We sell hand tools to home mechanics and small garages, who want one trolley for the whole set and a part of it to take to the job.
We need a rolling tool cabinet with two wide drawers and a portable six-drawer chest that has a lidded compartment on top.

1. Volume is 10,000 a year. Factory cost should stay under 95 euros.
2. The chest must stow inside the cabinet, closed off and locked, and must also fix on the work top. Its drawers must work in both places.
3. It must park in a space 850 mm wide and 500 mm deep, with the handle, wheels in any position, and the place where the chest stows open for use.
4. The work top should be 650 to 820 mm high. With the chest on it, lid shut, the limit is 1,200 mm.
5. Loads: 50 kg on the work top; 10 kg in each wide drawer and in the chest's largest; 2 kg on each of at least six movable hanging places.
6. The wide drawers must take a 450 mm tool. Every drawer must open by at least 60% of its depth.
7. One person carries the chest: 13 kg at most empty, 25 kg loaded. Its lid must stay open unaided.
8. One lock secures the chest and its contents, another the cabinet. Anything locked must resist a 100 N pull.
9. It must roll sideways and turn on the spot on smooth concrete, take 200 N at the handle, and stay put when parked.
10. Empty and shut, it must stand on a 10 degree slope with the chest in either place. Opening the loaded wide drawers must not tip it, wherever the chest is.
11. It lives in unheated, damp garages, among oil.
12. The maker is a sheet-metal shop without deep-drawing tools. Final assembly is by hand, with light tools.

---

**What the brief demands of the structure**

1. **Load cases.** I allow 30 kg for the empty cart. With 50 kg on top, 20 kg in the wide drawers, 14 kg in the chest and 14 kg on seven hooks, it weighs 128 kg. Shared by four castors that is 32 kg each, so I buy castors rated at 50 kg. The trade counts on three of the four: 128 / 3 = 43 kg, within that rating. On an uneven floor two diagonal ones may carry nearly all of it, 64 kg each. That is over the rating, so stronger castors are needed unless a test shows that the body twists enough to bring down a third wheel. All four swivel, for sideways rolling; the two on the handle side have brakes.

**Where the chest lives**

2. **Chest low, wide drawers above.** The stowed chest then holds the centre of gravity down. The body is 620 wide, 330 deep and 656 high on 88 mm castors. The chest is 533 wide, 270 deep and 345 high. It passes between posts 542 apart with 3.3 mm a side over its rivet heads.

3. **An up-and-over door.** Two side-hinged leaves would each stand about 271 mm out: 330 + 271 = 601 mm, over the 500 mm parking depth. A flap hinged at the sill would reach about 380 mm. This door slides in under the lower drawer and leaves only 53 mm outside.

4. **Rollers and glides carry the door.** It lies on two 8 mm nylon rollers. Acetal glides, 100 mm long with 0.5 mm of play a side, keep it from racking. After 283.5 mm of travel their hooks catch the rollers, and the door swings down 90 degrees. Raised, it clears the chest by 27 mm and its channels clear it by 10 mm.

5. **One pair of clips for both chest positions.** In the bay, the clips' tongues lie over the skids' feet and guide the chest. Two rivet heads in the sill stop it sliding forward; the user lifts its front over them. Moved to four holes in the top, the same clips enter slots in the skids. Changing over means undoing four M6 screws, which is cheaper than a second set.

**Locking eight drawers with two locks**

6. **Gravity bars in the chest.** A lock on every drawer would mean eight, plus lid and door. Instead, a quarter turn of the chest's key swings a cam over the lid's striker and lowers a 9 mm crank. Three bars fall 8 mm, and their teeth stand 4 mm deep in catches behind all six drawers. The teeth have ramps, so a drawer left ajar latches when it is pushed home.

7. **The door locks the wide drawers.** Pushed fully in, it lifts a slider 6 mm and frees them. Drawn out or shut, it lets the slider drop. This saves a third lock, but the wide drawers open only with the door fully stowed.

**Drawers and sheet metal**

8. **Partial-extension slides.** The 300 mm pair opens 210 of a 294 mm drawer (71%); the 250 mm pair opens 175 of 224 mm (78%). Full extension would cost more and tip the cart sooner.

9. **Folded pans.** Without deep drawing, bottom, sides and back come from one 0.6 mm blank with open corners, and the front is welded on. The wide pans are 521 mm wide inside. Eleven pressed ribs, 2.4 mm high, stiffen their bottoms; the lower one passes 2.1 mm above the raised door's lock.

10. **Thin panels, thicker fittings.** Panels are DC01 steel, 0.8 mm for most of the cabinet's shell and 0.6 mm elsewhere. Most fittings are 1.5 to 3 mm. Thin sheet keeps the chest light enough to carry.

11. **Handle and hooks.** The handle's rivet nuts pass through the side and the top's 52 mm skirt, so they grip 1.6 mm of steel. Hooks of 3 mm S355 wire move about a grid of 24 holes. With 20 N at the very tip, the lever is 36 mm: 716 Nmm / 2.65 mm³ = 270 MPa, below the 355 MPa yield.

**Making it**

- Panels and pans: blanked and folded to an inside radius of about one thickness, with corner reliefs. Spot-weld laps are mostly 12 mm wide. The top edges of pans, sides and back are hemmed.
- Small fittings: stamped and formed. Carriers, channels, skids, brackets and stays each serve both sides.
- Drawer pulls: one aluminium extrusion, sawn to three lengths and anodised.
- End caps, glides and door pull: injection moulded, which the volume supports.
- Hooks and lock rod: bent wire. Liners: die-cut foam.
- Finish, against damp: powder on panels, drawers, handle and welded-in fittings; zinc on hooks, clips, stays, lock bars and lock slider.
- Bought: castors, ball slides, cam locks, piano hinge, rollers, rivets, nuts and screws.

**Assembly**

1. Weld channels to carriers, then carriers and door stops to the sides; weld castor plates and nuts to the floor, and nuts to the top.
2. Weld top, back, sides and floor together. Weld the chest's shell, floor, skids, compartment, dividers and hand grips. Weld fronts and catches to the pans, the striker to the lid, the stiffener to the door, and the handle's brackets to its bar.
3. Powder coat, with the weld nuts plugged.
4. Rivet the chest's slides. Fit its lock, crank, bars and cover, then its drawers, lid and hinge.
5. Set the cabinet's rivet nuts and sill rivets. Rivet in its slides and lock slider. Screw in the clips and run in the drawers.
6. Fit pull, glides and lock to the door. Slide it in, then fit rollers and pins.
7. Screw on castors, hang the hooks, screw on the handle, and slide in the chest.

**Check against the brief**

1. Cost: not costed, so the 95 euros aren't shown; parts and labour have to be priced at 10,000 a year before release. Two locks, partial slides, one pull section, shared clips and parts common to both sides serve it.
2. Chest in both places: met. In the bay the shut door stands 10 mm ahead of it, and its widest drawers, 529 mm over their end caps, open between posts 542 mm apart. On the top the two clips hold it, and nothing stands before its drawers. Its lid opens only outside the bay.
3. Parking space: met, about 735 by 435 mm with castors swung out and the door raised. With the chest on top and its lid open, the depth is about 440 mm.
4. Heights: met. The work surface is at 728 mm, its rim at 744, and the stacked chest at 1,073.
5. Loads: to be tested. A wide drawer weighs about 1.5 kg (the chest's deep one less, on slides of the same rating), so 11.5 kg rides on slides rated at 12 kg, a thin margin. I estimate that its bottom sags 1.5 mm with the load concentrated in the middle, against the 2.1 mm gap. The lower fold of its front passes the door's lock with only 1.5 mm. Neither figure counts the droop of the open slides, which has to be added; if it uses up the gap, the door's pins and channels must sit lower and the door be shortened to suit, as it hangs only 2 mm above the sill. On an uneven floor, full load can take two castors past their rating, though three would carry it; stronger ones must be chosen unless the test clears these.
6. Drawer size and opening: met, 511 mm between the rivet ends inside, and at least 71%.
7. Chest: estimated at 11.4 kg empty, to be weighed; carrying 25 kg is to be tested. The lid opens to 100 degrees and its weight holds it against the stays, which have no latch.
8. Locks: missed. There is one for each unit, but the chest's contents are not yet secured; the 100 N pull is to be tested. Lifting the locked lid tries to turn the cam back, so the lock's wafers need that test. Turned upside down, the chest can free its drawers, because only gravity holds the bars. A spring must press them down whichever way up it is; its force has to be worked out, as it makes the key stiffer. The cabinet's lock slider is held down by gravity alone too, and needs its own spring.
9. Rolling: four swivel castors, two braked, to be tested. The handle bar is stressed to about 30 MPa at 200 N; its brackets are to be tested.
10. Slope: estimated at 17 degrees with the chest stowed. Stacked, with the castors at their worst, it is about 11 degrees, a thin margin, so to be tested, as is the hold of the two brakes on the slope. The clips' four holes in the top set the stacked chest's middle 4 mm ahead of the castors'. With the holes 30 mm further back it would lie 26 mm behind, and the cart would tip backwards at 10 degrees, with no margin. Those 30 mm shift the cart's centre of gravity by 30 x 11.4 / 30 = 11 mm, to about the middle of the 243 mm between the wheels. At an estimated height of 620 mm, 122 / 620 is the tangent of 11 degrees, forwards as well as back. Drawer tipping: missed in one case. An open drawer's load lies 49 mm ahead of the body, and the front wheels can stand 43 mm behind its front: 100 N x 0.092 m = 9.2 Nm a drawer. With the drawers' own weight I estimate 22 Nm for both. The cart resists with about 33 Nm with the chest stowed and 32 with it on top, but only 18 with it away. There is no interlock, so the user must open one loaded drawer at a time. That is no safeguard: an interlock must hold one shut while the other is open, leaving 22 / 2 = 11 Nm against 18.
11. Damp and oil: coatings chosen for it, to be tested. The weld nuts' threads stay bare and must be greased.
12. Maker's limits: met for forming, since nothing is deep drawn. Final assembly uses rivets, screws and snaps; the chest's semi-tubular rivets need a hand squeezer that reaches into it, which is to be tested. No squeezer spans the cabinet's welded-in back, so the lock slider's two rivets must be set with a punch from behind, against a bar held inside; that needs a trial too.

**Next steps**

All of these hold up the release, and the model that follows doesn't have the interlock or the springs yet:

1. Design the drawer interlock and try it under load.
2. Try the slope with the chest stacked.
3. Size the springs for the bars and the slider, and try the locked chest and cabinet upside down.

design.py (build123d, millimetres) builds the pieces and their assembly, and ends with product, the parts list, where each made piece names the folder of its shop programs. Its other words: bodies: what moves as one, the first standing still; joins: how the copies of a body hold; joints: a tree, each at 0 in the pose drawn; stops: copies that meet at the end of a range; loops: pins that close a linkage; followers: pushed along until they touch; rolls: how it runs on the floor; order: each copy with the way it comes from, and how far; show: about six seconds of the product at work; along: threaded on before the wire is fixed; carries: the load of its use; yearly: how many are made in a year; spec: the ratings, loads, sizes and flows of such a product. Part 1 of 2:

FILE: design.py
"""Rolling tool cabinet: two drawers, an up-and-over door, and a six-drawer chest stowed in the bay."""
from collections import namedtuple
from itertools import pairwise

from build123d import *


T, THIN, MID, THICK = 0.8, 0.6, 1.5, 2  # sheet of the cabinet's shell, other panels, fittings, brackets
LAP, HEM = 12, 6  # spot-welding flange and folded edge

# Cabinet: its origin is the middle of the lower front edge
WIDTH, DEPTH, HEIGHT = 620, 330, 656
POST, POST_RETURN, POST_CORNER = 39, 25, 12
SILL, TOP_RAIL, TRAY = 42, 610, 640
SKIRT, REAR_FLANGE = 52, 18
TRAY_X, TRAY_Y, CLIP_PITCH = 282, 246.5, 67  # the holes in the top, for the chest's two hold-down clips
SIDE = WIDTH / 2
JAMB = SIDE - POST
BACK = DEPTH - T - THIN  # inner face of the back
CAM_SLOT, CAM_SLOT_X = 60, 14
STOP_H, STOP_REACH = 19, 18
SILL_RIVETS = [(x, 32) for x in (-200, 200)]  # their heads keep the stowed chest from sliding forward

# Door: its origin is on the outer face, in the middle of the free edge
DOOR_W, DOOR_H, DOOR_T, DOOR_RETURN = 535, 378, 18, 13
DOOR_Y, DOOR_Z = -53, 432  # raised and pushed in
DOOR_LOCK, DOOR_PULL = 20, 52
PIN_Y, PIN_HEAD, PIN_HEAD_H = 29.5, 8.5, 3
PIN_D, PIN_L, PIN_M, PIN_THREAD, PIN_EDGE = 4, 55, 5, 16, 12
PIN_GROOVE, GROOVE_D, GROOVE_W = 53.4, 3.2, 0.65  # for an E-clip DIN 6799 3.2
ROLLER_D, ROLLER_L, GLIDE_L, GLIDE_T, GLIDE_JAW = 8, 12, 100, 3, 16
GLIDE_HOLE, FLUSH_HEAD = 4.1, 7.8  # for a countersunk 4 mm blind rivet
GLIDE_HOLES = [(DOOR_H - y, -DOOR_T / 2) for y in (20, GLIDE_L - 15)]
STIFFENER_W, STIFFENER_L = 112, 150
PIN_DROP = DOOR_T + ROLLER_D / 2
PIN_Z, DOOR_SHUT = DOOR_Z - PIN_DROP, PIN_Y - PIN_DROP  # DOOR_SHUT: the outer face of the lowered door
DOOR_TRAVEL = DOOR_Y + DOOR_H - PIN_EDGE - PIN_Y
CHANNEL_Y, CHANNEL_H, CHANNEL_W = 43, 37.5, 9
CHANNEL_Z = PIN_Z - PIN_EDGE - 0.1 + CHANNEL_H / 2

# Handle and hooks
HANDLE_Z, HANDLE_SPAN, HANDLE_REACH, HANDLE_FOOT = 612, 200, 73, 20
HANDLE_ROOT, HANDLE_TIP, SCREW_PITCH, SCREW_OUT = 41, 30, 28, 11
BAR_W, BAR_H, BAR_WALL, BAR_R, BAR_VENT = 15, 25, 1, 4, 3
BAR_L = HANDLE_SPAN - 2 * THICK
HANDLE_HOLES = [(DEPTH / 2 + s * (HANDLE_SPAN / 2 + SCREW_OUT), HANDLE_Z + k * SCREW_PITCH / 2) for s in (-1, 1) for k in (-1, 1)]
PEG_D, PEG_PITCH, PEG_ROW, PEG_Z, PRONG = 4.5, 37.5, 50, 512, 12
WIRE, HOOK_LEG, HOOK_ARM, HOOK_TIP, HOOK_ANGLE = 3, 25, 25, 15, 35
HOOKS = [(column, 1) for column in (-3, -1, 1, 3)] + [(column, -1) for column in (-3, 0, 3)]

# Stem castor 63 x 22
CASTOR_H, WHEEL_D, WHEEL_W, TRAIL, HUB, AXLE, PEDAL_TILT, CASTOR_INSET = 88, 63, 22, 25, 25, 6, 13, 16.5
STEM, STEM_L, PILOT, CASTOR_PLATE, CASTOR_PLATE_T = 10, 15, 12.5, 50, 3
AXLE_Z = WHEEL_D / 2 - CASTOR_H

# Chest: its origin is the middle of the lower front edge
CHEST_W = 533  # frameless, so that it passes between the posts
CHEST_D, CHEST_H, RIM = 270, 345, 9
CHEST_Y, PLINTH, WELL, SEAM, CHEST_LOCK = 36, 27, 254, 303, 277.5
END, REAR = CHEST_W / 2 - THIN, CHEST_D - THIN  # inner faces
COLUMN = (CHEST_W - THIN) / 3  # from one small drawer to the next
HINGE_L, HINGE_W, LEAF, KNUCKLE, HINGE_HOLES, HINGE_PITCH, LID_OPENS = 520, 32, 1, 4, 9, 165, 100
PIVOT = Vector(0, CHEST_D + KNUCKLE / 2, SEAM)
STAY_W, SHOULDER, STAY_EYE, STAY_PIN = 12, 5.5, PIVOT + (0, -45, -9), PIVOT + (0, -125, 9)
STAY_SHUT = (STAY_PIN - STAY_EYE).length
STAY_OPEN = (STAY_EYE - PIVOT - (STAY_PIN - PIVOT).rotate(Axis.X, -LID_OPENS)).length
GRIP_L, GRIP_DEEP, GRIP_LIP, GRIP_RISE = 94, 34, 28, 12
SKID_X, SKID_FOOT, SKID_L = 239, JAMB - STOP_REACH - 2, CHEST_D - 3  # the web's outer face, and the foot's edge

# Chest clips. In the bay their tongues guide the skids; on the top, 8.5 further in, they lie in the skids' slots
CLIP_L, CLIP_HEEL, CLIP_REACH, CLIP_RISE, CLIP_PILOT = CLIP_PITCH + 20, 12, 50, 7, 8
BAY_X, BAY_Y, STACKED_Y = SKID_X + 1.5 + CLIP_REACH, 110, 26  # STACKED_Y: the chest's front when it stands on the top

# Drawer locking: bars whose ramped teeth fall into catches on the drawers. The chest's key lifts one set, and the door the other
LIFT, OVERRUN, TOOTH_DEEP, TOOTH_FRONT, TOOTH_BACK, EYE = 6, 2, 4, 1.5, 10, 11
BAR_LIFT = 8  # the chest's bars rise further than the slider, since they hang aslant on their rod
LOCK_BAR_X, LOCK_BAR_Y, LOCK_BAR_W, TANG, LOCK_YOKE_Y, LOCK_YOKE_H = -40, 260, 12, 6.5, 250, 12
LOCK_BARS_X = [LOCK_BAR_X + k * COLUMN for k in (-1, 0, 1)]
ROD_D, CRANK, COVER_W, COVER_Y, COVER_FOOT = 4, 9, 48, 36, 19
LOCK_YOKE_Z = CHEST_LOCK + CRANK + ROD_D / 2
COVER_HOLES = [(s * (COVER_W / 2 + 11), CHEST_D / 2) for s in (-1, 1)]
SLIDER_X, SLIDER_W, SLIDER_PIN, RAMP_L, CARRIER_FLANGE = 250, 30, 241, 12, 55

# Drawers: the origin lies in the plane of the pull's face, at the bottom of the front
PULL_OUT, PULL_H, CAP = 13, 13.5, 3
PULL_WALL, PULL_PLAY, LIP, TONGUE, BARB_AT, WINDOW, CAP_HEEL = 1, 0.25, 7, 4.4, 13, 4, 15.2
GROOVE = PULL_WALL + THIN + 2 * PULL_PLAY
SIDE_DROP, BACK_DROP, LINER = 4, 11, 2
RIBS, RIB_PITCH, RIB_STAGGER, RIB_L, RIB_W, RIB_H = 11, 42, 32, 190, 12, 2.4
SLIDE_H, SLIDE_T, RAIL = 27, 10, 1  # two-rail ball slide of the 27 series
SIDE_SPACE = SLIDE_T + 0.4  # with room for the coats, and the play that the slide takes up
RIVET_HOLE = 4.3  # takes a 4 mm rivet once it is coated
Slide = namedtuple("Slide", "name length travel start outer_holes inner_holes")
LONG = Slide("Long", 300, 210, POST_RETURN + 1, (37, 261), (35, 265))
SHORT = Slide("Short", 250, 175, PULL_OUT + 1.5, (37, 229), (35, 215))
Drawer = namedtuple("Drawer", "name pull bay width height depth slide slide_z")
LARGE = Drawer("Large", "Large", 2 * (JAMB + T), 532, 83, 294, LONG, 16)
SHALLOW = Drawer("Shallow", "Wide", 2 * END, CHEST_W - 10, 41, 224, SHORT, 16)
DEEP = SHALLOW._replace(name="Deep", height=85, slide_z=24)
SMALL = SHALLOW._replace(name="Small", pull="Small", bay=COLUMN - THIN, width=SHALLOW.width - 2 * COLUMN)
LARGE_Z, LARGE_PITCH, ROW, TOP_ROW = 436, 88, 45, 252
CARRIER_Y, CARRIER_Z, CARRIER_H = 8, LARGE_Z + LARGE.slide_z + LARGE_PITCH / 2, 200
ROW_TOPS = [TOP_ROW - k * ROW for k in range(4)]
CHEST_DRAWERS = [(SMALL, k * COLUMN, TOP_ROW - SMALL.height) for k in (-1, 0, 1)]
CHEST_DRAWERS += [(d, 0, top - d.height) for d, top in zip((SHALLOW, SHALLOW, DEEP), ROW_TOPS[1:])]
LARGE_BACK, CHEST_BACK = (PULL_OUT + THIN + d.depth for d in (LARGE, SHALLOW))

# Pocket pull, cam lock 19 x 16, rivet nuts, and spring washers DIN 127
POCKET_L, POCKET_W, POCKET_RIM = 88, 22, 4
POCKET_DEEP, POCKET_WALL, POCKET_BARB = 16, 1.5, 20
LOCK_D, LOCK_FLATS, LOCK_L, LOCK_SQUARE = 19, 16, 16, 7
CAM_L, DOOR_CAM_L, CAM_W, CAM_SEAT, CAM_GRIP = 35, 45, 16, LOCK_L + 0.2, 20.2
RivetNut = namedtuple("RivetNut", "thread hole head head_h length")
M5_NUT, M6_NUT = RivetNut(PIN_M, 7.2, 10, 1, 12), RivetNut(6, 9.2, 13, 1.5, 14)
Washer = namedtuple("Washer", "outside bore thickness")
M5_WASHER, M6_WASHER, M10_WASHER = Washer(9.2, 5.1, 1.2), Washer(11.8, 6.1, 1.6), Washer(18.1, 10.2, 2.2)

LOW, HIGH = (Align.CENTER, Align.CENTER, Align.MIN), (Align.CENTER, Align.CENTER, Align.MAX)


def folded(plane, start, end, t, *path):
    """Sheet folded to an inside radius of t. The path is one of its faces, and the metal lies to the left of it."""
    near = [Vector(corner) for corner in path]
    left = [(b - a).normalized().rotate(Axis.Z, 90) for a, b in pairwise(near)]
    far = [p + (m + n) * t / (1 + m.dot(n)) for p, m, n in zip(near, left[:1] + left, left + left[-1:])]
    with BuildPart() as strip:
        with BuildSketch(plane.offset(start)):
            Polygon(*near, *far[::-1], align=None)
        extrude(amount=end - start, dir=plane.z_dir)
        for p, q, m, n in zip(near[1:], far[1:], left, left[1:]):
            for corner, radius in zip((p, q) if m.cross(n).Z < 0 else (q, p), (t, 2 * t)):
                fillet(strip.edges().sort_by_distance(plane.offset((start + end) / 2).from_local_coords(corner))[0], radius)
    return strip.part


def flanged(x, front, back, top, edge, t):
    """A panel with four flanges folded down."""
    with BuildPart() as panel:
        add(folded(Plane.YZ, 2 * t - x, x - 2 * t, t, (back, edge), (back, top), (front, top), (front, edge)))
        add(folded(Plane.XZ, 2 * t - back, -front - 2 * t, t, (x, edge), (x, top), (-x, top), (-x, edge)))
    return panel.part


def hem(at, toward, length, t, up=(0, 0, 1)):
    """An open hem. It stands on the middle of a sheet's edge, on the face that it folds away from."""
    with BuildPart() as fold:
        with BuildSketch(Plane(at, x_dir=toward, z_dir=Vector(toward).cross(Vector(up)))), Locations((1.5 * t, 1.5 * t - HEM)):
            SlotOverall(2 * HEM, 3 * t, rotation=90)
            SlotOverall(2 * (HEM - t), t, rotation=90, mode=Mode.SUBTRACT)
            Rectangle(3 * t, HEM, align=(Align.CENTER, Align.MIN), mode=Mode.INTERSECT)
        extrude(amount=length / 2, both=True)
    return fold.part


def sleeve(outside, bore, length):
    with BuildPart() as tube:
        Cylinder(outside / 2, length, align=LOW)
        Hole(bore / 2)
    return tube.part


def lock_hole(play=0.15):
    """The cam lock's standard double-D hole."""
    with BuildSketch() as hole:
        Circle(LOCK_D / 2 + play)
        Rectangle(2 * LOCK_D, LOCK_FLATS + 2 * play, mode=Mode.INTERSECT)
    return hole.sketch


def clip_holes(x, y):
    """For the pilots of weld nuts DIN 929 M6."""
    return [(s * x, y + k * CLIP_PITCH / 2) for s in (-1, 1) for k in (-1, 1)]


def tooth(reach, height, lift):
    """A lock bar's tooth, lifted, seen from the rear edge of a drawer's bottom. A closing drawer's catch rides under its ramp."""
    arm, tip = lift + 1.5, lift - TOOTH_DEEP
    with BuildSketch() as outline:
        Polygon((TOOTH_FRONT, arm + height), (TOOTH_FRONT, arm), (TOOTH_BACK - 1, tip), (TOOTH_BACK, tip), (TOOTH_BACK, arm),
                (reach, arm), (reach, arm + height), align=None)
    return outline.sketch


# ---------------------------------------------------------------- cabinet

def side_panel():
    top = HEIGHT - 1.5 * T
    with BuildPart() as side:
        add(folded(Plane.XY, 0, top, T, (JAMB + 2 * T, 0), (SIDE, 0), (SIDE, DEPTH), (SIDE - REAR_FLANGE, DEPTH)))
        fillet(side.edges().filter_by(Axis.Y).group_by(Axis.X)[0].sort_by(Axis.Z)[-1], POST_CORNER)
        add(folded(Plane.XY, SILL + 0.3, TOP_RAIL - 0.3, T, (JAMB, POST_RETURN), (JAMB, 0), (JAMB + LAP, 0)))
        add(hem((SIDE, DEPTH / 2, top), (-1, 0, 0), DEPTH - 8, T))
        with Locations(Plane.YZ.offset(SIDE)), Locations((PIN_Y, PIN_Z)):
            Hole(M5_NUT.hole / 2, T)
    return side.part


def make_left_side():
    return mirror(side_panel(), Plane.YZ)


def make_right_side():
    with BuildPart() as side:
        add(side_panel())
        with Locations(Plane.YZ.offset(SIDE)):
            with Locations(HANDLE_HOLES):
                Hole(M6_NUT.hole / 2, T)
            with Locations((DEPTH / 2, PEG_Z)), GridLocations(PEG_PITCH, PEG_ROW, 8, 3):
                Hole(PEG_D / 2, T)
    return side.part


def make_back():
    top, width = HEIGHT - 1.5 * THIN, WIDTH - 7
    with BuildPart() as back:
        with Locations((0, BACK + THIN / 2, 0)):
            Box(width, THIN, top, align=LOW)
        add(hem((0, BACK + THIN, top), (0, -1, 0), width, THIN))
        with Locations(Plane.XZ.offset(-BACK)), Locations((SLIDER_PIN, CARRIER_Z)), GridLocations(0, LARGE_PITCH, 1, 2):
            Hole(RIVET_HOLE / 2, THIN)
    return back.part


def make_top():
    """The work top and the rail under its front edge. Its deep skirt doubles the side behind the handle."""
    x, skirt = SIDE - T, TRAY - SKIRT
    with BuildPart() as top:
        add(folded(Plane.YZ, 2 * T - x, x - 2 * T, T, (BACK, TRAY - REAR_FLANGE), (BACK, TRAY), (T, TRAY), (T, TOP_RAIL + 2 * T)))
        add(folded(Plane.YZ, -JAMB, JAMB, T, (T, TOP_RAIL + LAP), (T, TOP_RAIL), (PULL_OUT, TOP_RAIL)))
        add(folded(Plane.XZ, 2 * T - BACK, -POST_RETURN - 2, T, (x, skirt), (x, TRAY), (-x, TRAY), (-x, skirt)))
        with Locations(Plane.XY.offset(TRAY)), Locations(clip_holes(TRAY_X, TRAY_Y)):
            Hole(CLIP_PILOT / 2, T)
        with Locations(Plane.YZ.offset(x)), Locations(HANDLE_HOLES):
            Hole(M6_NUT.hole / 2 + 0.3, T)
    return top.part


def make_floor():
    with BuildPart() as floor:
        add(flanged(SIDE - T, T, BACK, SILL, 0, T))
        with BuildSketch(Plane.XY.offset(SILL)):
            with Locations((CAM_SLOT_X, DOOR_SHUT + CAM_GRIP + 1.5)):
                RectangleRounded(CAM_SLOT, 5, 1)
            with Locations(SILL_RIVETS):
                Circle(RIVET_HOLE / 2)
            with Locations(clip_holes(BAY_X, BAY_Y)):
                Circle(CLIP_PILOT / 2)
        extrude(amount=-T, mode=Mode.SUBTRACT)
    return floor.part


def make_chest_clip():
    """Its origin lies between its two screws, and its tongue points to -x."""
    step = -CLIP_HEEL - 12
    with BuildPart() as clip:
        add(folded(Plane.XZ, -CLIP_L / 2, CLIP_L / 2, THICK, (-CLIP_REACH, CLIP_RISE), (step, CLIP_RISE), (-CLIP_HEEL, 0), (CLIP_HEEL, 0)))
        corners = clip.edges().filter_by(Axis.Z).group_by(Axis.X)
        fillet(corners[0] + corners[-1], 3)
        with GridLocations(0, CLIP_PITCH, 1, 2):
            Hole(3.5)  # M6 clearance
    return clip.part


def make_castor_plate():
    """Fillet welded into a corner of the floor's flanges."""
    with BuildPart() as plate:
        with BuildSketch():
            with Locations((CASTOR_PLATE / 2 - CASTOR_INSET,) * 2):
                RectangleRounded(CASTOR_PLATE, CASTOR_PLATE, 3)
            Circle(PILOT / 2, mode=Mode.SUBTRACT)  # pilot of weld nut DIN 929 M10
        extrude(amount=CASTOR_PLATE_T)
    return plate.part


def make_carrier():
    """Carries two slides and a door channel. Turned over, it fits the other side."""
    with BuildPart() as carrier:
        add(folded(Plane.XY, -CARRIER_H / 2, CARRIER_H / 2, THIN, (-CARRIER_FLANGE, BACK - THIN), (0, BACK - THIN), (0, CARRIER_Y)))
        with Locations(Plane.XZ.offset(-BACK)), Locations((SLIDER_PIN - JAMB - T, 0)), GridLocations(0, LARGE_PITCH, 1, 2):
            Hole(RIVET_HOLE / 2, THIN)
        with Locations(Plane.YZ):
            with Locations([(LONG.start + y, 0) for y in LONG.outer_holes]), GridLocations(0, LARGE_PITCH, 1, 2):
                Hole(RIVET_HOLE / 2, THIN)
            with Locations((PIN_Y, 0)), GridLocations(0, 2 * (CARRIER_Z - PIN_Z), 1, 2):
                Hole(PIN_D / 2 + 0.3, THIN)  # steadies the door pin
    return carrier.part


def make_door_channel():
    """The door's glide runs on the lower flange and ends at the tab; the upper one lies above its swing. Turned over, it fits the other side."""
    z, end = CHANNEL_H / 2 + T, DOOR_Y + DOOR_H + T + 0.1
    with BuildPart() as channel:
        add(folded(Plane.XZ, 2 * T - end, -CHANNEL_Y, T, (-CHANNEL_W, -z), (0, -z), (0, z), (-CHANNEL_W, z)))
        add(folded(Plane.XY, 3 - z, z - 3, T, (0, end - LAP), (0, end), (-CHANNEL_W, end)))
    return channel.part


def make_lock_slider():
    """Locks the cabinet's drawers. It slides on two rivets in the back, and the door lifts it by its ramp in the last 15 mm of its way in."""
    rear, x, height = BACK - THIN - 0.25, SLIDER_X + MID / 2, 13
    bend, ramp, far = rear - 2 * MID, LARGE_BACK + TOOTH_FRONT, x - SLIDER_W
    floors = [LARGE_Z + THIN + k * LARGE_PITCH for k in (0, 1)]
    with BuildPart() as slider:
        with Locations((x - SLIDER_W / 2, rear - MID / 2, DOOR_Z)):
            Box(SLIDER_W - 4 * MID, MID, LARGE_PITCH + 36, align=LOW)
        for z in floors:
            add(folded(Plane.XY, z + LIFT + 1.5, z + LIFT + 1.5 + height, MID, (x, bend - 2), (x, rear), (x - LAP, rear)))
        with BuildSketch(Plane.YZ.offset(x)), Locations([(LARGE_BACK, z) for z in floors]):
            add(tooth(bend - LARGE_BACK, height, LIFT))
        extrude(amount=-MID)
        add(folded(Plane.XY, DOOR_Z, DOOR_Z + height, MID, (far + LAP, rear), (far, rear), (far, ramp)))
        nose = slider.faces().sort_by_distance((far, ramp - 1, DOOR_Z + height / 2))[0]
        chamfer(nose.edges().sort_by(Axis.Z)[0], LIFT + 1, RAMP_L, reference=nose)
        with BuildSketch(Plane.XZ.offset(-rear)), Locations((SLIDER_PIN, CARRIER_Z + (LIFT - OVERRUN) / 2)), GridLocations(0, LARGE_PITCH, 1, 2):
            SlotCenterToCenter(LIFT + OVERRUN - 0.4, SHOULDER + 0.4, rotation=90)
        extrude(amount=MID, mode=Mode.SUBTRACT)
    return slider.part


def make_door_stop():
    with BuildPart() as stop:
        add(folded(Plane.XY, -STOP_H / 2, STOP_H / 2, MID, (STOP_REACH, MID), (0, MID), (0, -LAP - MID)))
        fillet(stop.edges().filter_by(Axis.Y).group_by(Axis.X)[-1], 9)
        with Locations(Plane.XZ), Locations((STOP_REACH - 8, 0)):
            Hole(3, MID)
    return stop.part


def make_door():
    """A pan. The returns of its sides run on the rollers."""
    x, bend = DOOR_W / 2, 2 * THIN
    with BuildPart() as door:
        add(folded(Plane.XZ, bend - DOOR_H, -bend, THIN, (x - DOOR_RETURN, -DOOR_T), (x, -DOOR_T), (x, 0), (0, 0)))
        with Locations(Plane.YZ.offset(x)), Locations(GLIDE_HOLES):
            Hole(RIVET_HOLE / 2, THIN)
        mirror(about=Plane.YZ)
        add(folded(Plane.YZ, bend - x, x - bend, THIN, (DOOR_H, -DOOR_T), (DOOR_H, 0), (0, 0), (0, -DOOR_T)))
        with BuildSketch():
            with Locations((0, DOOR_LOCK)):
                add(lock_hole(), rotation=90)
            with Locations((0, DOOR_PULL)):
                RectangleRounded(POCKET_L, POCKET_W, 3)
        extrude(amount=-THIN, mode=Mode.SUBTRACT)
    return door.part


def make_door_glide():
    """Guides the door between posts and channels. Its hook catches the roller, and the door swings and hangs on it. One moulding fits both sides."""
    gap, front = ROLLER_D / 2 + 0.2, DOOR_H - GLIDE_L
    with BuildPart() as glide:
        with BuildSketch(Plane.YZ) as outline:
            Polygon((front, 0), (front, gap - PIN_DROP), (DOOR_H, gap - PIN_DROP), (DOOR_H, 0), align=None)
            fillet(outline.vertices().group_by(Axis.X)[0], 4)
            with Locations((DOOR_H - PIN_EDGE, -PIN_DROP)):
                Circle(PIN_EDGE)
                Rectangle(PIN_EDGE, PIN_EDGE, align=(Align.MIN, Align.MIN))
                Rectangle(GLIDE_JAW, PIN_EDGE, align=(Align.MAX, Align.MAX))
                SlotCenterPoint((-GLIDE_JAW, 0), (0, 0), 2 * gap, mode=Mode.SUBTRACT)
            fillet([v for v in outline.vertices() if abs(v.X - (DOOR_H - PIN_EDGE - GLIDE_JAW)) < 0.01 and v.Y < -PIN_DROP], 2)
        extrude(amount=GLIDE_T / 2)
        with Locations(Plane.YZ.offset(GLIDE_T / 2)), Locations(GLIDE_HOLES):
            CounterSinkHole(GLIDE_HOLE / 2, FLUSH_HEAD / 2, counter_sink_angle=120)
        mirror(about=Plane.YZ)
    return glide.part

def make_door_stiffener():
    """Carries a pull on the locked door from the pocket to the lock."""
    x, foot = STIFFENER_W / 2, 1 - DOOR_T
    with BuildPart() as stiffener:
        add(folded(Plane.XZ, -STIFFENER_L, -2, MID, (x, foot), (x, -THIN), (-x, -THIN), (-x, foot)))
        with BuildSketch():
            with Locations((0, DOOR_LOCK)):
                add(lock_hole(play=0.45), rotation=90)
            with Locations((0, DOOR_PULL)):
                RectangleRounded(POCKET_L + 2, POCKET_W + 4, 3)
        extrude(amount=-THIN - MID, mode=Mode.SUBTRACT)
    return stiffener.part

def make_door_pin():
    """Threaded under the head, then plain. It carries a nylon roller."""
    with BuildPart() as pin:
        Cylinder(PIN_HEAD / 2, PIN_HEAD_H, align=LOW)
        fillet(pin.edges().sort_by(Axis.Z)[-1], PIN_HEAD_H / 2)
        Cylinder(PIN_M / 2, PIN_THREAD, align=HIGH)
        Cylinder(PIN_D / 2, PIN_L, align=HIGH)
        with Locations((0, 0, -PIN_GROOVE)):
            add(sleeve(PIN_M, GROOVE_D, GROOVE_W), mode=Mode.SUBTRACT)
        with BuildSketch(Plane.XY.offset(PIN_HEAD_H)):
            RegularPolygon(1.5, 6, major_radius=False)  # 3 mm hexagon key
        extrude(amount=-2, mode=Mode.SUBTRACT)
    return pin.part


def make_pocket_pull():
    """Snaps into its cut-out in the door."""
    length, width, barb = POCKET_L - 0.3, POCKET_W - 0.3, THIN + 0.3
    with BuildPart() as pull:
        with BuildSketch():
            RectangleRounded(POCKET_L + 2 * POCKET_RIM, POCKET_W + 2 * POCKET_RIM, 3)
        extrude(amount=POCKET_WALL, taper=3)
        with BuildSketch():
            RectangleRounded(length, width, 3)
        extrude(amount=-POCKET_DEEP, taper=1)
        with BuildSketch(Plane.YZ):
            Polygon((width / 2 + 0.7, -barb), (-width / 2 - 0.7, -barb), (0.3 - width / 2, -5), (width / 2 - 0.3, -5), align=None)
        extrude(amount=POCKET_BARB / 2, both=True)
        with BuildSketch(Plane.XY.offset(POCKET_WALL)):
            RectangleRounded(length - 2 * POCKET_WALL, width - 2 * POCKET_WALL, 1.5)
        extrude(amount=-POCKET_DEEP, taper=1, mode=Mode.SUBTRACT)
        fillet(pull.faces().filter_by(Plane.XY).sort_by(Axis.Z)[1].edges(), 0.8)
        fillet(pull.faces().sort_by(Axis.Z)[0].edges(), 2)
    return pull.part


def make_handle_bracket():
    heel = 3 * THICK
    with BuildPart() as bracket:
        add(folded(Plane.XY, -HANDLE_ROOT / 2, HANDLE_ROOT / 2, THICK, (heel, THICK), (0, THICK), (0, -HANDLE_FOOT)))
        fillet(bracket.edges().filter_by(Axis.X).group_by(Axis.Y)[0], 4)
        with BuildSketch(Plane.XZ) as arm:
            Polygon((heel, -HANDLE_ROOT / 2), (HANDLE_REACH, -HANDLE_TIP / 2), (HANDLE_REACH, HANDLE_TIP / 2), (heel, HANDLE_ROOT / 2), align=None)
            fillet(arm.vertices().group_by(Axis.X)[-1], 7)
        extrude(amount=-THICK)
        with Locations(Plane.YZ), Locations((-SCREW_OUT, 0)), GridLocations(0, SCREW_PITCH, 1, 2):
            Hole(3.3, THICK)  # M6 clearance
    return bracket.part


def make_handle_bar():
    with BuildPart() as bar:
        with BuildSketch(Plane.XZ):
            RectangleRounded(BAR_W, BAR_H, BAR_R)
            RectangleRounded(BAR_W - 2 * BAR_WALL, BAR_H - 2 * BAR_WALL, BAR_R - BAR_WALL, mode=Mode.SUBTRACT)
        extrude(amount=BAR_L / 2, both=True)
        Cylinder(BAR_VENT / 2, BAR_H, align=HIGH, mode=Mode.SUBTRACT)  # vent for welding
    return bar.part


# A hook's origin is on the panel's outer face. The yoke hangs in two holes, and the hook is welded over its middle
PRONG_X, YOKE_X, YOKE_Y = -T - WIRE / 2 - 0.05, 1.5 * WIRE, PEG_PITCH / 2
YOKE_PATH = [(PRONG_X, -YOKE_Y, PRONG), (PRONG_X, -YOKE_Y, 0), (YOKE_X, -YOKE_Y, 0), (YOKE_X, YOKE_Y, 0), (PRONG_X, YOKE_Y, 0), (PRONG_X, YOKE_Y, PRONG)]
HOOK_PATH = [(WIRE / 2, 0, WIRE - HOOK_LEG), (WIRE / 2, 0, WIRE), (HOOK_ARM, 0, WIRE), Vector(HOOK_TIP, 0).rotate(Axis.Y, -HOOK_ANGLE) + (HOOK_ARM, 0, WIRE)]


def bent_wire(points, d=WIRE):
    with BuildPart() as wire:
        with BuildLine() as path:
            FilletPolyline(points, radius=d)
        with BuildSketch(Plane(points[0], z_dir=Vector(points[1]) - points[0])):
            Circle(d / 2)
        sweep(path=path.wire())
    return wire.part


def make_hook():
    return bent_wire(HOOK_PATH)


def make_hook_yoke():
    return bent_wire(YOKE_PATH)


# ---------------------------------------------------------------- drawers

def make_pan(d):
    """Bottom, sides and back. The sides' tabs are spot welded to the front and to the back."""
    x, front, back = d.bay / 2 - SIDE_SPACE, PULL_OUT + THIN, PULL_OUT + THIN + d.depth
    tab, bend = back - THIN - 0.1, 2 * THIN
    side_top, back_top = d.height - SIDE_DROP - 1.5 * THIN, d.height - BACK_DROP - 1.5 * THIN
    with BuildPart() as pan:
        add(folded(Plane.XZ, bend - tab, -front - bend, THIN, (0, THIN), (x, THIN), (x, side_top)))
        add(folded(Plane.XY, 4, back_top - 9, THIN, (x - LAP, front), (x, front), (x, tab), (x - LAP, tab)))
        add(hem((x, (front + tab) / 2, side_top), (-1, 0, 0), d.depth - 6, THIN))
        with Locations(Plane.YZ.offset(x)), Locations([(d.slide.start + y, d.slide_z) for y in d.slide.inner_holes]):
            Hole(RIVET_HOLE / 2, THIN)
        mirror(about=Plane.YZ)
        add(folded(Plane.YZ, bend - x, x - bend, THIN, (front + bend, THIN), (back, THIN), (back, back_top)))
        add(hem((0, back, back_top), (0, -1, 0), 2 * x - 6, THIN))
    return pan.part


RIB_PLACES = [((k - (RIBS - 1) / 2) * RIB_PITCH, LARGE_BACK - LARGE.depth / 2 + RIB_STAGGER * (-1) ** k) for k in range(RIBS)]


def make_large_pan():
    """Pressed ribs keep its loaded bottom off the lock of the raised door."""
    with BuildPart() as pan:
        add(make_pan(LARGE))
        for z, mode in ((2 * THIN, Mode.ADD), (THIN, Mode.SUBTRACT)):
            with BuildSketch(Plane.XY.offset(z)), Locations(RIB_PLACES):
                RectangleRounded(RIB_W + 2 * RIB_H, RIB_L + 2 * RIB_H, RIB_W / 3 + RIB_H)
            extrude(amount=RIB_H, taper=45, mode=mode)
    return pan.part


def make_drawer_catch():
    """Spot welded under the drawer's bottom; a tooth of the lock bar drops into its eye."""
    with BuildPart() as catch:
        with BuildSketch():
            with Locations((0, EYE + 4)):
                RectangleRounded(16, 34, 2, align=(Align.CENTER, Align.MAX))
            with Locations((0, EYE)):
                RectangleRounded(7, EYE + 1, 1, align=(Align.CENTER, Align.MAX), mode=Mode.SUBTRACT)
        extrude(amount=-MID)
    return catch.part


def make_front(d):
    """Its top is folded forward and down into a finger grip, which the pull covers."""
    lip = GROOVE - PULL_PLAY
    with BuildPart() as front:
        add(folded(Plane.YZ, -d.width / 2, d.width / 2, THIN,
                   (lip, d.height - LIP), (lip, d.height - lip), (PULL_OUT, d.height - lip), (PULL_OUT, 0), (PULL_OUT + LAP, 0)))
        with BuildSketch(Plane.XZ.offset(-PULL_OUT)), Locations((0, d.height - PULL_H / 2)), GridLocations(d.width - 2 * BARB_AT - WINDOW, 0, 2, 1):
            RectangleRounded(WINDOW + 0.6, TONGUE + 0.5, 0.3)  # windows for the end caps' barbs
        extrude(amount=-THIN, mode=Mode.SUBTRACT)
    return front.part


def pull_section():
    """Lies over the front's top edge and hooks under its lip."""
    w, floor = PULL_WALL, -LIP - PULL_PLAY
    with BuildSketch() as section:
        Polygon((0, 0), (0, -PULL_H), (GROOVE + w, -PULL_H), (GROOVE + w, w - PULL_H), (w, w - PULL_H), (w, floor - w), (GROOVE + w, floor - w),
                (GROOVE + w, floor + 2.4), (GROOVE, floor + 2.4), (GROOVE, floor), (w, floor), (w, -w), (4, -w), (4, 0), align=None)
        fillet(section.vertices().group_by(Axis.X)[0], w)
    return section.sketch


def make_pull(d):
    with BuildPart() as pull:
        with BuildSketch(Plane.YZ):
            add(pull_section())
        extrude(amount=d.width / 2, both=True)
    return pull.part


def make_end_cap():
    """Two tongues straddle the front, and a barb on the long one snaps into its window. Turned over, it fits the other end."""
    face, rear, tip = PULL_OUT - 0.1, PULL_OUT + THIN + 0.2, 0.5 - BARB_AT - WINDOW
    with BuildPart() as cap:
        with BuildSketch() as head:
            Rectangle(CAP, PULL_OUT, align=(Align.MIN, Align.MIN))
            fillet(head.vertices().group_by(Axis.X)[-1], 2.4)
        extrude(amount=PULL_H / 2, taper=1)
        fillet(cap.edges().group_by(Axis.Z)[-1].sort_by(Axis.X)[-1], 2)
        mirror(about=Plane.XY)
        with BuildSketch():
            Polygon((CAP / 2, face - 1), (CAP / 2, CAP_HEEL), (-3, CAP_HEEL), (-3, rear), (0, rear), (0, face), (-BARB_AT, face),
                    (-BARB_AT, face + 0.5), (-BARB_AT - 1, face + 0.5), (tip, face - 0.2), (tip, face - 1), align=None)
        extrude(amount=TONGUE / 2, both=True)
    return cap.part


def make_liner(d):
    with BuildPart() as liner:
        with BuildSketch():
            RectangleRounded(d.bay - 2 * SIDE_SPACE - 4, d.depth - 5, 3)
        extrude(amount=LINER)
    return liner.part


# ---------------------------------------------------------------- chest

def hand_hole():
    with BuildSketch() as hole, Locations((CHEST_D / 2, WELL + 5)):
        RectangleRounded(GRIP_L, GRIP_LIP, 3, align=(Align.CENTER, Align.MIN))
    return hole.sketch


def make_chest_shell():
    """Back and ends. The hem along each end's top stops short of the stay."""
    x, foot, top, front = CHEST_W / 2, PLINTH - THIN, SEAM - 1.5 * THIN, 1.5 * THIN
    with BuildPart() as shell:
        add(folded(Plane.XY, foot, top, THIN, (x, front), (x, CHEST_D), (0, CHEST_D)))
        add(hem((END, front, (foot + top) / 2), (1, 0, 0), top - foot, THIN, up=(0, -1, 0)))
        add(hem((x, 78, top), (-1, 0, 0), 144, THIN))
        with BuildSketch(Plane.YZ.offset(x)):
            with Locations((STAY_EYE.Y, STAY_EYE.Z), *[(SHORT.start + y, z + d.slide_z) for y in SHORT.outer_holes for d, _, z in CHEST_DRAWERS[2:]]):
                Circle(RIVET_HOLE / 2)
            add(hand_hole())
        extrude(amount=-THIN, mode=Mode.SUBTRACT)
        mirror(about=Plane.YZ)
        with Locations(Plane.XZ.offset(-REAR)), Locations((0, SEAM - HINGE_HOLES)), GridLocations(HINGE_PITCH, 0, 4, 1):
            Hole(RIVET_HOLE / 2, THIN)
        with Locations(Plane.XZ.offset(-REAR)), Locations((0, CHEST_LOCK)):
            Hole(ROD_D / 2 + 0.25, THIN)  # bears the lock rod
    return shell.part


def make_chest_floor():
    """Folded up inside the shell, and down into the plinth. The plinth's lower corners are cut away to pass the door stops"""
    under, flange, bend, skid = PLINTH - THIN, PLINTH + LAP, 2 * THIN, SKID_X - MID - 1
    with BuildPart() as floor:
        add(folded(Plane.YZ, bend - END, END - bend, THIN, (THIN, STOP_H + 2), (THIN, under), (REAR, under), (REAR, flange)))
        add(folded(Plane.XZ, bend - REAR, -bend, THIN, (-END, flange), (-END, under), (END, under), (END, flange)))
        add(folded(Plane.YZ, -skid, skid, THIN, (LAP, THIN), (THIN, THIN), (THIN, STOP_H)))
        with Locations((0, THIN / 2, bend)):
            Box(2 * SKID_FOOT, THIN, STOP_H + 2, align=LOW)
        with BuildSketch(Plane.XY.offset(PLINTH)):
            with Locations((0, PULL_OUT / 2)), GridLocations(COLUMN, 0, 2, 1):
                SlotOverall(35, 3)
            with Locations([(x, LOCK_BAR_Y) for x in LOCK_BARS_X]):
                RectangleRounded(THICK + 1.2, TANG + 0.6, 0.4)  # guides of the lock bars
        extrude(amount=-THIN, mode=Mode.SUBTRACT)
    return floor.part


def make_skid():
    """The chest stands and slides on two of these. A slot at each end lets one piece serve both sides."""
    top, web, slot = PLINTH - THIN, SKID_X - MID, TRAY_Y - STACKED_Y - CHEST_D / 2
    with BuildPart() as skid:
        add(folded(Plane.XZ, -SKID_L / 2, SKID_L / 2, MID, (END - 2 * THIN, top), (web, top), (web, 0), (SKID_FOOT, 0)))
        fillet(skid.edges().filter_by(Axis.Z).group_by(Axis.Z)[0].group_by(Axis.X)[-1], 5)
        with BuildSketch(Plane.YZ.offset(web)), Locations((0, CLIP_RISE + THICK / 2)), GridLocations(2 * slot, 0, 2, 1):
            RectangleRounded(CLIP_L + 1.5, THICK + 1.2, 0.75)
        extrude(amount=MID, mode=Mode.SUBTRACT)
    return skid.part


def make_hand_grip():
    """A pocket behind each hand hole, welded to the end and to the well. The fingers hook up under its sloping roof."""
    y, back = GRIP_L / 2, -GRIP_DEEP
    with BuildPart() as grip:
        add(folded(Plane.XZ, -y, y, MID, (back - LAP, 0), (back, 0), (back, GRIP_LIP + GRIP_RISE), (0, GRIP_LIP), (0, GRIP_LIP + 14)))
        add(folded(Plane.XY, 3, GRIP_LIP, MID, (-MID, -y - MID), (back, -y - MID), (back, y + MID), (-MID, y + MID)))
    return grip.part


def make_chest_well():
    """The floor of the top compartment, folded up into the front rail."""
    flange, bend, head = WELL + LAP, 2 * THIN, LOCK_BAR_Y + LOCK_BAR_W / 2 - CHEST_BACK - TOOTH_FRONT
    with BuildPart() as well:
        add(folded(Plane.YZ, bend - END, END - bend, THIN, (RIM, SEAM), (0, SEAM), (0, WELL), (REAR, WELL), (REAR, flange)))
        add(folded(Plane.XZ, bend - REAR, -bend, THIN, (-END, flange), (-END, WELL), (END, WELL), (END, flange)))
        add(folded(Plane.XY, flange + 3, SEAM - 4, THIN, (-END, LAP), (-END, 0), (END, 0), (END, LAP)))
        with BuildSketch(Plane.XZ), Locations((0, CHEST_LOCK)):
            add(lock_hole())
        extrude(amount=-THIN, mode=Mode.SUBTRACT)
        with BuildSketch(Plane.YZ):
            add(hand_hole())
        extrude(amount=END, both=True, mode=Mode.SUBTRACT)
        with BuildSketch(Plane.XY.offset(WELL)):
            with Locations([(x, CHEST_BACK + TOOTH_FRONT + head / 2) for x in LOCK_BARS_X]):
                RectangleRounded(THICK + 1.2, head + 0.6, 0.4)  # guides of the lock bars
            with Locations(COVER_HOLES):
                Circle(RIVET_HOLE / 2)
        extrude(amount=THIN, mode=Mode.SUBTRACT)
    return well.part


def make_divider():
    """Hangs under the well, and carries a slide on each face."""
    bottom = TOP_ROW - SMALL.height
    with BuildPart() as divider:
        add(folded(Plane.XZ, -SHORT.start - SHORT.length, -SHORT.start, THIN, (LAP + THIN, WELL), (-THIN / 2, WELL), (-THIN / 2, bottom)))
        with Locations(Plane.YZ), Locations([(SHORT.start + y, bottom + SMALL.slide_z) for y in SHORT.outer_holes]):
            Hole(RIVET_HOLE / 2, THIN)
    return divider.part


def make_lid():
    """Tabs on its ends are spot welded inside the corners."""
    x, bend, tab = CHEST_W / 2, 2 * THIN, THIN + 0.1
    with BuildPart() as lid:
        add(folded(Plane.XZ, tab + bend - CHEST_D, -tab - bend, THIN, (x, SEAM), (x, CHEST_H), (0, CHEST_H)))
        add(folded(Plane.XY, SEAM + 3, CHEST_H - 4, THIN, (x - LAP, tab), (x, tab), (x, CHEST_D - tab), (x - LAP, CHEST_D - tab)))
        mirror(about=Plane.YZ)
        add(folded(Plane.YZ, bend - x, x - bend, THIN, (CHEST_D, SEAM), (CHEST_D, CHEST_H), (0, CHEST_H), (0, SEAM), (RIM, SEAM)))
        with Locations(Plane.YZ), Locations((STAY_PIN.Y, STAY_PIN.Z)):
            Hole(RIVET_HOLE / 2, x)
        with Locations(Plane.XZ.offset(-REAR)), Locations((0, SEAM + HINGE_HOLES)), GridLocations(HINGE_PITCH, 0, 4, 1):
            Hole(RIVET_HOLE / 2, THIN)
    return lid.part


def make_striker():
    """Hangs from the lid; the tip of the lock's cam swings down over its foot."""
    top, foot, leg, toe = CHEST_H - THIN, CHEST_LOCK - CAM_W / 2 - 1 - MID, RIM + 4.5, CAM_SEAT + 14
    return folded(Plane.YZ, CAM_L - 20, CAM_L - 2, MID, (toe, top), (leg, top), (leg, foot), (toe, foot))


def make_stay():
    """Turns on the chest's end; a rivet in the lid runs in its slot, and stops the lid past its balance."""
    with BuildPart() as stay:
        with BuildSketch():
            SlotCenterPoint((STAY_OPEN / 2, 0), (0, 0), STAY_W)
            Circle(SHOULDER / 2 + 0.1, mode=Mode.SUBTRACT)
            SlotCenterPoint(((STAY_SHUT - 1 + STAY_OPEN) / 2, 0), (STAY_OPEN - 0.1, 0), SHOULDER + 0.2, mode=Mode.SUBTRACT)
        extrude(amount=MID / 2, both=True)
    return stay.part


def make_lock_bar():
    """Four teeth drop into the drawers' catches. The tang runs in the floor's slot, and the head in the well's."""
    shoulder, top, head = PLINTH + BAR_LIFT, LOCK_YOKE_Z + LOCK_YOKE_H / 2, CHEST_BACK + TOOTH_FRONT
    with BuildPart() as bar:
        with BuildSketch(Plane.YZ) as outline:
            with Locations((LOCK_BAR_Y, shoulder)):
                Rectangle(LOCK_BAR_W, top - shoulder, align=(Align.CENTER, Align.MIN))
                Rectangle(TANG, BAR_LIFT + 10, align=(Align.CENTER, Align.MAX))
            chamfer(outline.vertices().group_by(Axis.Y)[0], 2)
            with Locations([(CHEST_BACK, z + THIN) for _, _, z in CHEST_DRAWERS[2:]]):
                add(tooth(LOCK_BAR_Y - CHEST_BACK, 16, BAR_LIFT))
            with Locations((head, top)):
                Rectangle(LOCK_BAR_Y - head, top - WELL + BAR_LIFT, align=(Align.MIN, Align.MAX))
            with Locations((LOCK_YOKE_Y, top)):
                Rectangle(THICK + 0.2, LOCK_YOKE_H, mode=Mode.SUBTRACT)
            chamfer([v for v in outline.vertices().group_by(Axis.Y)[-1] if abs(v.X - LOCK_YOKE_Y) < THICK], 1)
        extrude(amount=THICK / 2, both=True)
    return bar.part


def make_lock_yoke():
    """Welded into the heads of the three bars. It lies on the lock rod, which can lift it but not force it down."""
    with BuildPart() as yoke:
        with BuildSketch(Plane.XZ):
            RectangleRounded(2 * COLUMN + 16, LOCK_YOKE_H, 2)
        extrude(amount=THICK / 2, both=True)
    return yoke.part


def make_chest_cam():
    """Its tip locks the lid, and it carries the lock rod."""
    with BuildPart() as cam:
        with BuildSketch() as outline:
            Rectangle(CAM_L, CAM_W, align=(Align.MIN, Align.CENTER))
            fillet(outline.vertices().group_by(Axis.X)[-1], 3)
            Circle(CAM_W / 2)
            RectangleRounded(LOCK_SQUARE + 0.1, LOCK_SQUARE + 0.1, 1, mode=Mode.SUBTRACT)
            with Locations((CRANK, 0)):
                Circle(ROD_D / 2 + 0.05, mode=Mode.SUBTRACT)
        extrude(amount=-THICK)
    return cam.part


ROD_PATH = [(0, CAM_SEAT, CRANK), (0, REAR - 4 - CRANK, CRANK), (0, REAR - 4, 0), (0, CHEST_D + 3, 0)]


def make_lock_rod():
    """A long crank, from the cam to a hole in the back. Unlocked, it stands at top dead centre."""
    return bent_wire(ROD_PATH, ROD_D)


def make_rod_cover():
    """Keeps tools off the lock rod. Its tongue reaches over the yoke, and keeps the bars in."""
    x, floor, top, end = COVER_W / 2, WELL + THIN, LOCK_YOKE_Z + LOCK_YOKE_H + OVERRUN, CHEST_BACK
    with BuildPart() as cover:
        add(folded(Plane.XZ, -end, -COVER_Y, THIN, (-x - COVER_FOOT, floor), (-x, floor), (-x, top), (x, top), (x, floor), (x + COVER_FOOT, floor)))
        with Locations((0, end, top)):
            Box(COVER_W - 2 * THIN, 3 * LAP, THIN, align=LOW)
        with Locations((0, 0, floor)), Locations(COVER_HOLES):
            Hole(RIVET_HOLE / 2, 2 * THIN)
    return cover.part


# ---------------------------------------------------------------- bought parts

def make_outer_rail(slide):
    with BuildPart() as rail:
        with BuildSketch(Plane.YZ):
            Rectangle(SLIDE_H, SLIDE_T - 0.8, align=(Align.CENTER, Align.MIN))
            with Locations((0, RAIL)):
                Rectangle(SLIDE_H - 2 * RAIL, SLIDE_T, align=(Align.CENTER, Align.MIN), mode=Mode.SUBTRACT)
            with Locations((0, 5.8)), GridLocations(SLIDE_H - 4.6, 0, 2, 1):
                Circle(1.75)  # rows of balls
        extrude(amount=-slide.length)
        with Locations((RAIL / 2 - slide.length, 0, 0)):
            Box(RAIL, SLIDE_H - 2 * RAIL, SLIDE_T - 2, align=LOW)  # back stop
        with Locations([(-x, 0) for x in slide.outer_holes]):
            Hole(RIVET_HOLE / 2)
    return rail.part


def make_inner_rail(slide):
    with BuildPart() as rail:
        with BuildSketch(Plane.YZ):
            for inset, mode in ((0, Mode.ADD), (RAIL, Mode.SUBTRACT)):
                with Locations((0, SIDE_SPACE - inset)):
                    Rectangle(19.8 - 2 * inset, SIDE_SPACE - 3.2, align=(Align.CENTER, Align.MAX), mode=mode)
            with Locations((0, 5.8)), GridLocations(SLIDE_H - 4.6, 0, 2, 1):
                Circle(1.8, mode=Mode.SUBTRACT)  # ball tracks
        extrude(amount=RAIL - slide.length)
        with Locations([(-x, 0) for x in slide.inner_holes]):
            Hole(RIVET_HOLE / 2)
    return rail.part


def revolved(*profile):
    with BuildPart() as solid:
        with BuildSketch(Plane.XZ):
            Polygon(*profile, align=None)
        revolve()
    return solid.part


def make_blind_rivet(grip):
    return revolved((0, 1.4), (2, 1.4), (4.2, 0.6), (4.2, 0), (2, 0), (2, -grip), (2.9, -grip), (2.9, -grip - 2), (1.8, -grip - 5), (0, -grip - 5))

def make_tubular_rivet(grip):
    """Its head and its clinch are low enough for a slide's ball cage to pass."""
    return revolved((0, 1.2), (2, 1.2), (4, 0.6), (4, 0), (2, 0), (2, -grip), (3, -grip), (3, -grip - 1), (0, -grip - 1))


def make_flush_rivet(grip):
    """As set: swollen into the glide's hole."""
    r, head = GLIDE_HOLE / 2, FLUSH_HEAD / 2
    return revolved((0, 0), (head, 0), (r, (r - head) / 3 ** 0.5), (r, -grip), (2.9, -grip), (2.9, -grip - 2), (1.8, -grip - 4.5), (0, -grip - 4.5))


def make_shoulder_rivet(grip):
    r, head = SHOULDER / 2, -grip - MID - 0.5
    return revolved((0, 1.2), (3.2, 1.2), (3.2, 0), (2, 0), (2, -grip), (r, -grip), (r, head), (4.5, head), (4.5, head - 1.2), (0, head - 1.2))

def make_sill_rivet():
    with BuildPart() as rivet:
        with BuildSketch(Plane.XZ):
            with BuildLine():
                Polyline((3.5, 0), (2, 0), (2, -T / 2), (0, -T / 2), (0, 2.4))
                TangentArc((0, 2.4), (3.5, 0), tangent=(1, 0))
            make_face()
        revolve()
        mirror(about=Plane.XY.offset(-T / 2))
    return rivet.part


def make_e_clip():
    with BuildPart() as clip:
        add(sleeve(7, GROOVE_D, 0.6))
        Box(7, 2.7, 2, align=(Align.MIN, Align.CENTER, Align.CENTER), mode=Mode.SUBTRACT)
    return clip.part


def make_rivet_nut(size, grip):
    """As set: swollen into its hole, and bulged behind the sheet."""
    with BuildPart() as nut:
        Cylinder(size.head / 2, size.head_h, align=LOW)
        Cylinder(size.hole / 2, size.length, align=HIGH)
        with Locations((0, 0, -grip)):
            Cylinder(size.head / 2, 1.5, align=HIGH)
        Hole(size.thread / 2)
    return nut.part


def make_hexagon_nut(thread, across, height):
    with BuildPart() as nut:
        with BuildSketch():
            RegularPolygon(across / 2, 6, major_radius=False)
            Circle(thread / 2, mode=Mode.SUBTRACT)
        extrude(amount=height)
    return nut.part


def make_weld_nut(thread, across, height, pilot, pilot_h):
    with BuildPart() as nut:
        add(make_hexagon_nut(thread, across, height))
        Cylinder(pilot / 2 - 0.1, pilot_h, align=HIGH)
        Hole(thread / 2)
    return nut.part


def make_button_screw(thread, length, head, head_h, key):
    with BuildPart() as screw:
        Cylinder(head / 2, head_h, align=LOW)
        fillet(screw.edges().sort_by(Axis.Z)[-1], head_h - 0.5)
        Cylinder(thread / 2, length, align=HIGH)
        with BuildSketch(Plane.XY.offset(head_h)):
            RegularPolygon(key / 2, 6, major_radius=False)
        extrude(amount=-key / 2, mode=Mode.SUBTRACT)
    return screw.part


def make_hinge_leaf(side):
    """Side -1 is the lower leaf, which holds the pin."""
    with BuildPart() as leaf:
        with Locations((0, (LEAF - KNUCKLE) / 2, side * HINGE_W / 4)):
            Box(HINGE_L, LEAF, HINGE_W / 2)
        Cylinder(KNUCKLE / 2, HINGE_L, rotation=(0, 90, 0))
        with Locations((side * 10, 0, 0)), GridLocations(40, 0, HINGE_L // 40, 1):
            Box(20.2, KNUCKLE + 1, KNUCKLE + 0.6, mode=Mode.SUBTRACT)
        Cylinder(1 + 0.02 * side, HINGE_L, rotation=(0, 90, 0), mode=Mode.ADD if side < 0 else Mode.SUBTRACT)
        with Locations(Plane.XZ), Locations((0, side * HINGE_HOLES)), GridLocations(HINGE_PITCH, 0, 4, 1):
            Hole(RIVET_HOLE / 2)
    return leaf.part


def make_lock_barrel():
    with BuildPart() as barrel:
        Cylinder(LOCK_D / 2, LOCK_L, align=HIGH)
        Box(LOCK_D, LOCK_FLATS, 2 * LOCK_L, mode=Mode.INTERSECT)
        Cylinder(11.5, 2.5, align=LOW)
        chamfer(barrel.edges().group_by(Axis.Z)[-1], 1)
        with Locations((0, 0, 2.5)):
            CounterBoreHole(6.55, 8.05, 1.6)
    return barrel.part


def make_lock_plug():
    with BuildPart() as plug:
        with Locations((0, 0, 2.5)):
            Cylinder(8, 1.5, align=HIGH)
            Cylinder(6.5, LOCK_L + 2.7, align=HIGH)
            Box(7.8, 2.3, 11, align=HIGH, mode=Mode.SUBTRACT)  # keyway
        with BuildSketch(Plane.XY.offset(-CAM_SEAT)):
            RectangleRounded(LOCK_SQUARE, LOCK_SQUARE, 1)
        extrude(amount=-1.9)
        with Locations((0, 0, -CAM_SEAT - 1.9)):
            Hole(2, 7.5)
    return plug.part


def make_lock_cam():
    """The door's offset cam."""
    root = -CAM_SEAT
    with BuildPart() as cam:
        with BuildSketch(Plane.XZ):
            Polygon((0, root), (0, root - 2), (10, root - 2), (10, -CAM_GRIP - 2), (DOOR_CAM_L, -CAM_GRIP - 2), (DOOR_CAM_L, -CAM_GRIP),
                    (12, -CAM_GRIP), (12, root), align=None)
        extrude(amount=CAM_W / 2, both=True)
        fillet(cam.edges().filter_by(Axis.Z).group_by(Axis.X)[-1], 3)
        with Locations((0, 0, root)):
            Cylinder(CAM_W / 2, 2, align=HIGH)
            Box(LOCK_SQUARE + 0.1, LOCK_SQUARE + 0.1, 2, align=HIGH, mode=Mode.SUBTRACT)
    return cam.part


def make_castor_stem():
    with BuildPart() as stem:
        add(revolved((0, -8), (12, -8), (20.5, -10.5), (20.5, -14), (6, -14), (6, -20.4), (9, -20.4), (9, -22), (0, -22)))
        fillet(stem.edges().sort_by(SortBy.LENGTH)[-2:].sort_by(Axis.Z)[-1], 3)
        with BuildSketch(Plane.XY.offset(-8)):
            RegularPolygon(8.5, 6, major_radius=False)
        extrude(amount=8 - M10_WASHER.thickness)
        with Locations((0, 0, -M10_WASHER.thickness)):
            Cylinder(STEM / 2, STEM_L, align=LOW)
    return stem.part


def make_castor_fork():
    with BuildPart() as fork:
        with BuildSketch(Plane.XZ):
            Polygon((-16, -17), (-12, -25), (TRAIL - 7, AXLE_Z - 4), (TRAIL + 8, AXLE_Z), (TRAIL + 9, -17), align=None)
            with Locations((TRAIL, AXLE_Z)):
                Circle(8.1)
        extrude(amount=HUB / 2 + THICK, both=True)
        fillet(fork.edges().filter_by(Axis.X).group_by(Axis.Z)[-1], 3)
        with Locations((0, 0, -14.2)):
            Cylinder(23, 8, align=HIGH)  # ball race
        fillet(fork.edges().group_by(Axis.Z)[-1], 2.5)
        with Locations((TRAIL - 10, 0, -20.2)):
            Box(60, HUB, CASTOR_H, align=HIGH, mode=Mode.SUBTRACT)
        Hole(6.1)
        with Locations(Pos(TRAIL, 0, AXLE_Z) * Rot(X=90)):
            Cylinder(AXLE / 2, HUB + 2 * THICK + 5)  # riveted axle
    return fork.part


def make_castor_wheel():
    with BuildPart() as wheel:
        Cylinder(WHEEL_D / 2, WHEEL_W)
        fillet(wheel.edges().filter_by(GeomType.CIRCLE), 4)
        Hole(WHEEL_D / 2 - 8)
        Cylinder(WHEEL_D / 2 - 8, WHEEL_W - 6)
        Cylinder(9, HUB - 0.4)
        Hole(AXLE / 2 + 0.1)
    return wheel.part


def make_castor_pedal():
    """Rocks on the axle, outside one leg of the fork."""
    with BuildPart() as pedal:
        with BuildSketch(Plane.XZ) as web:
            Polygon((-38, 1), (-22, -5), (0, -13), (22, -5), (38, 1), (38, 3), (18, 3), (0, 13), (-18, 3), (-38, 3), align=None)
            fillet([v for v in web.vertices() if abs(v.X) < 30], 12)
            Circle(AXLE / 2 + 0.05, mode=Mode.SUBTRACT)
        extrude(amount=-THICK)
        with BuildSketch(Plane.XY.offset(1)), Locations((0, 6)), GridLocations(62, 0, 2, 1):
            RectangleRounded(16, 12, 4)  # treads
        extrude(amount=THICK)
    return pedal.part


# ---------------------------------------------------------------- places

SIDES = (-1, 1)
LEFT, RIGHT, AHEAD, BEHIND, BELOW, ABOVE = (-1, 0, 0), (1, 0, 0), (0, -1, 0), (0, 1, 0), (0, 0, -1), (0, 0, 1)


def facing(at, normal, x_dir=AHEAD):
    return Plane(at, x_dir=x_dir, z_dir=normal).location


CABINET = Pos(Z=CASTOR_H)
CHEST = CABINET * Pos(0, CHEST_Y, SILL)
DOOR = CABINET * Pos(0, DOOR_Y, DOOR_Z)
HINGE = CHEST * Pos(PIVOT)
HANDLE = CABINET * Pos(SIDE + M6_NUT.head_h, DEPTH / 2, HANDLE_Z)
HANDLE_NUTS = [CABINET * facing((SIDE, y, z), RIGHT) for y, z in HANDLE_HOLES]
CASTORS = [CABINET * Pos(s * (SIDE - 2 * T - CASTOR_INSET), y) * Rot(Z=180) for s in SIDES for y in (2 * T + CASTOR_INSET, BACK - T - CASTOR_INSET)]
AXLES = [castor * Pos(TRAIL, 0, AXLE_Z) for castor in CASTORS]
DRAWERS = [(LARGE, CABINET * Pos(Z=LARGE_Z + k * LARGE_PITCH)) for k in (0, 1)] + [(d, CHEST * Pos(x, 0, z)) for d, x, z in CHEST_DRAWERS]
RAILS = [(d.slide, at * facing((s * d.bay / 2, d.slide.start, d.slide_z), (-s, 0, 0))) for d, at in DRAWERS for s in SIDES]
LOCKS = [DOOR * Pos(Y=DOOR_LOCK), CHEST * facing((0, 0, CHEST_LOCK), AHEAD, ABOVE)]  # both unlocked
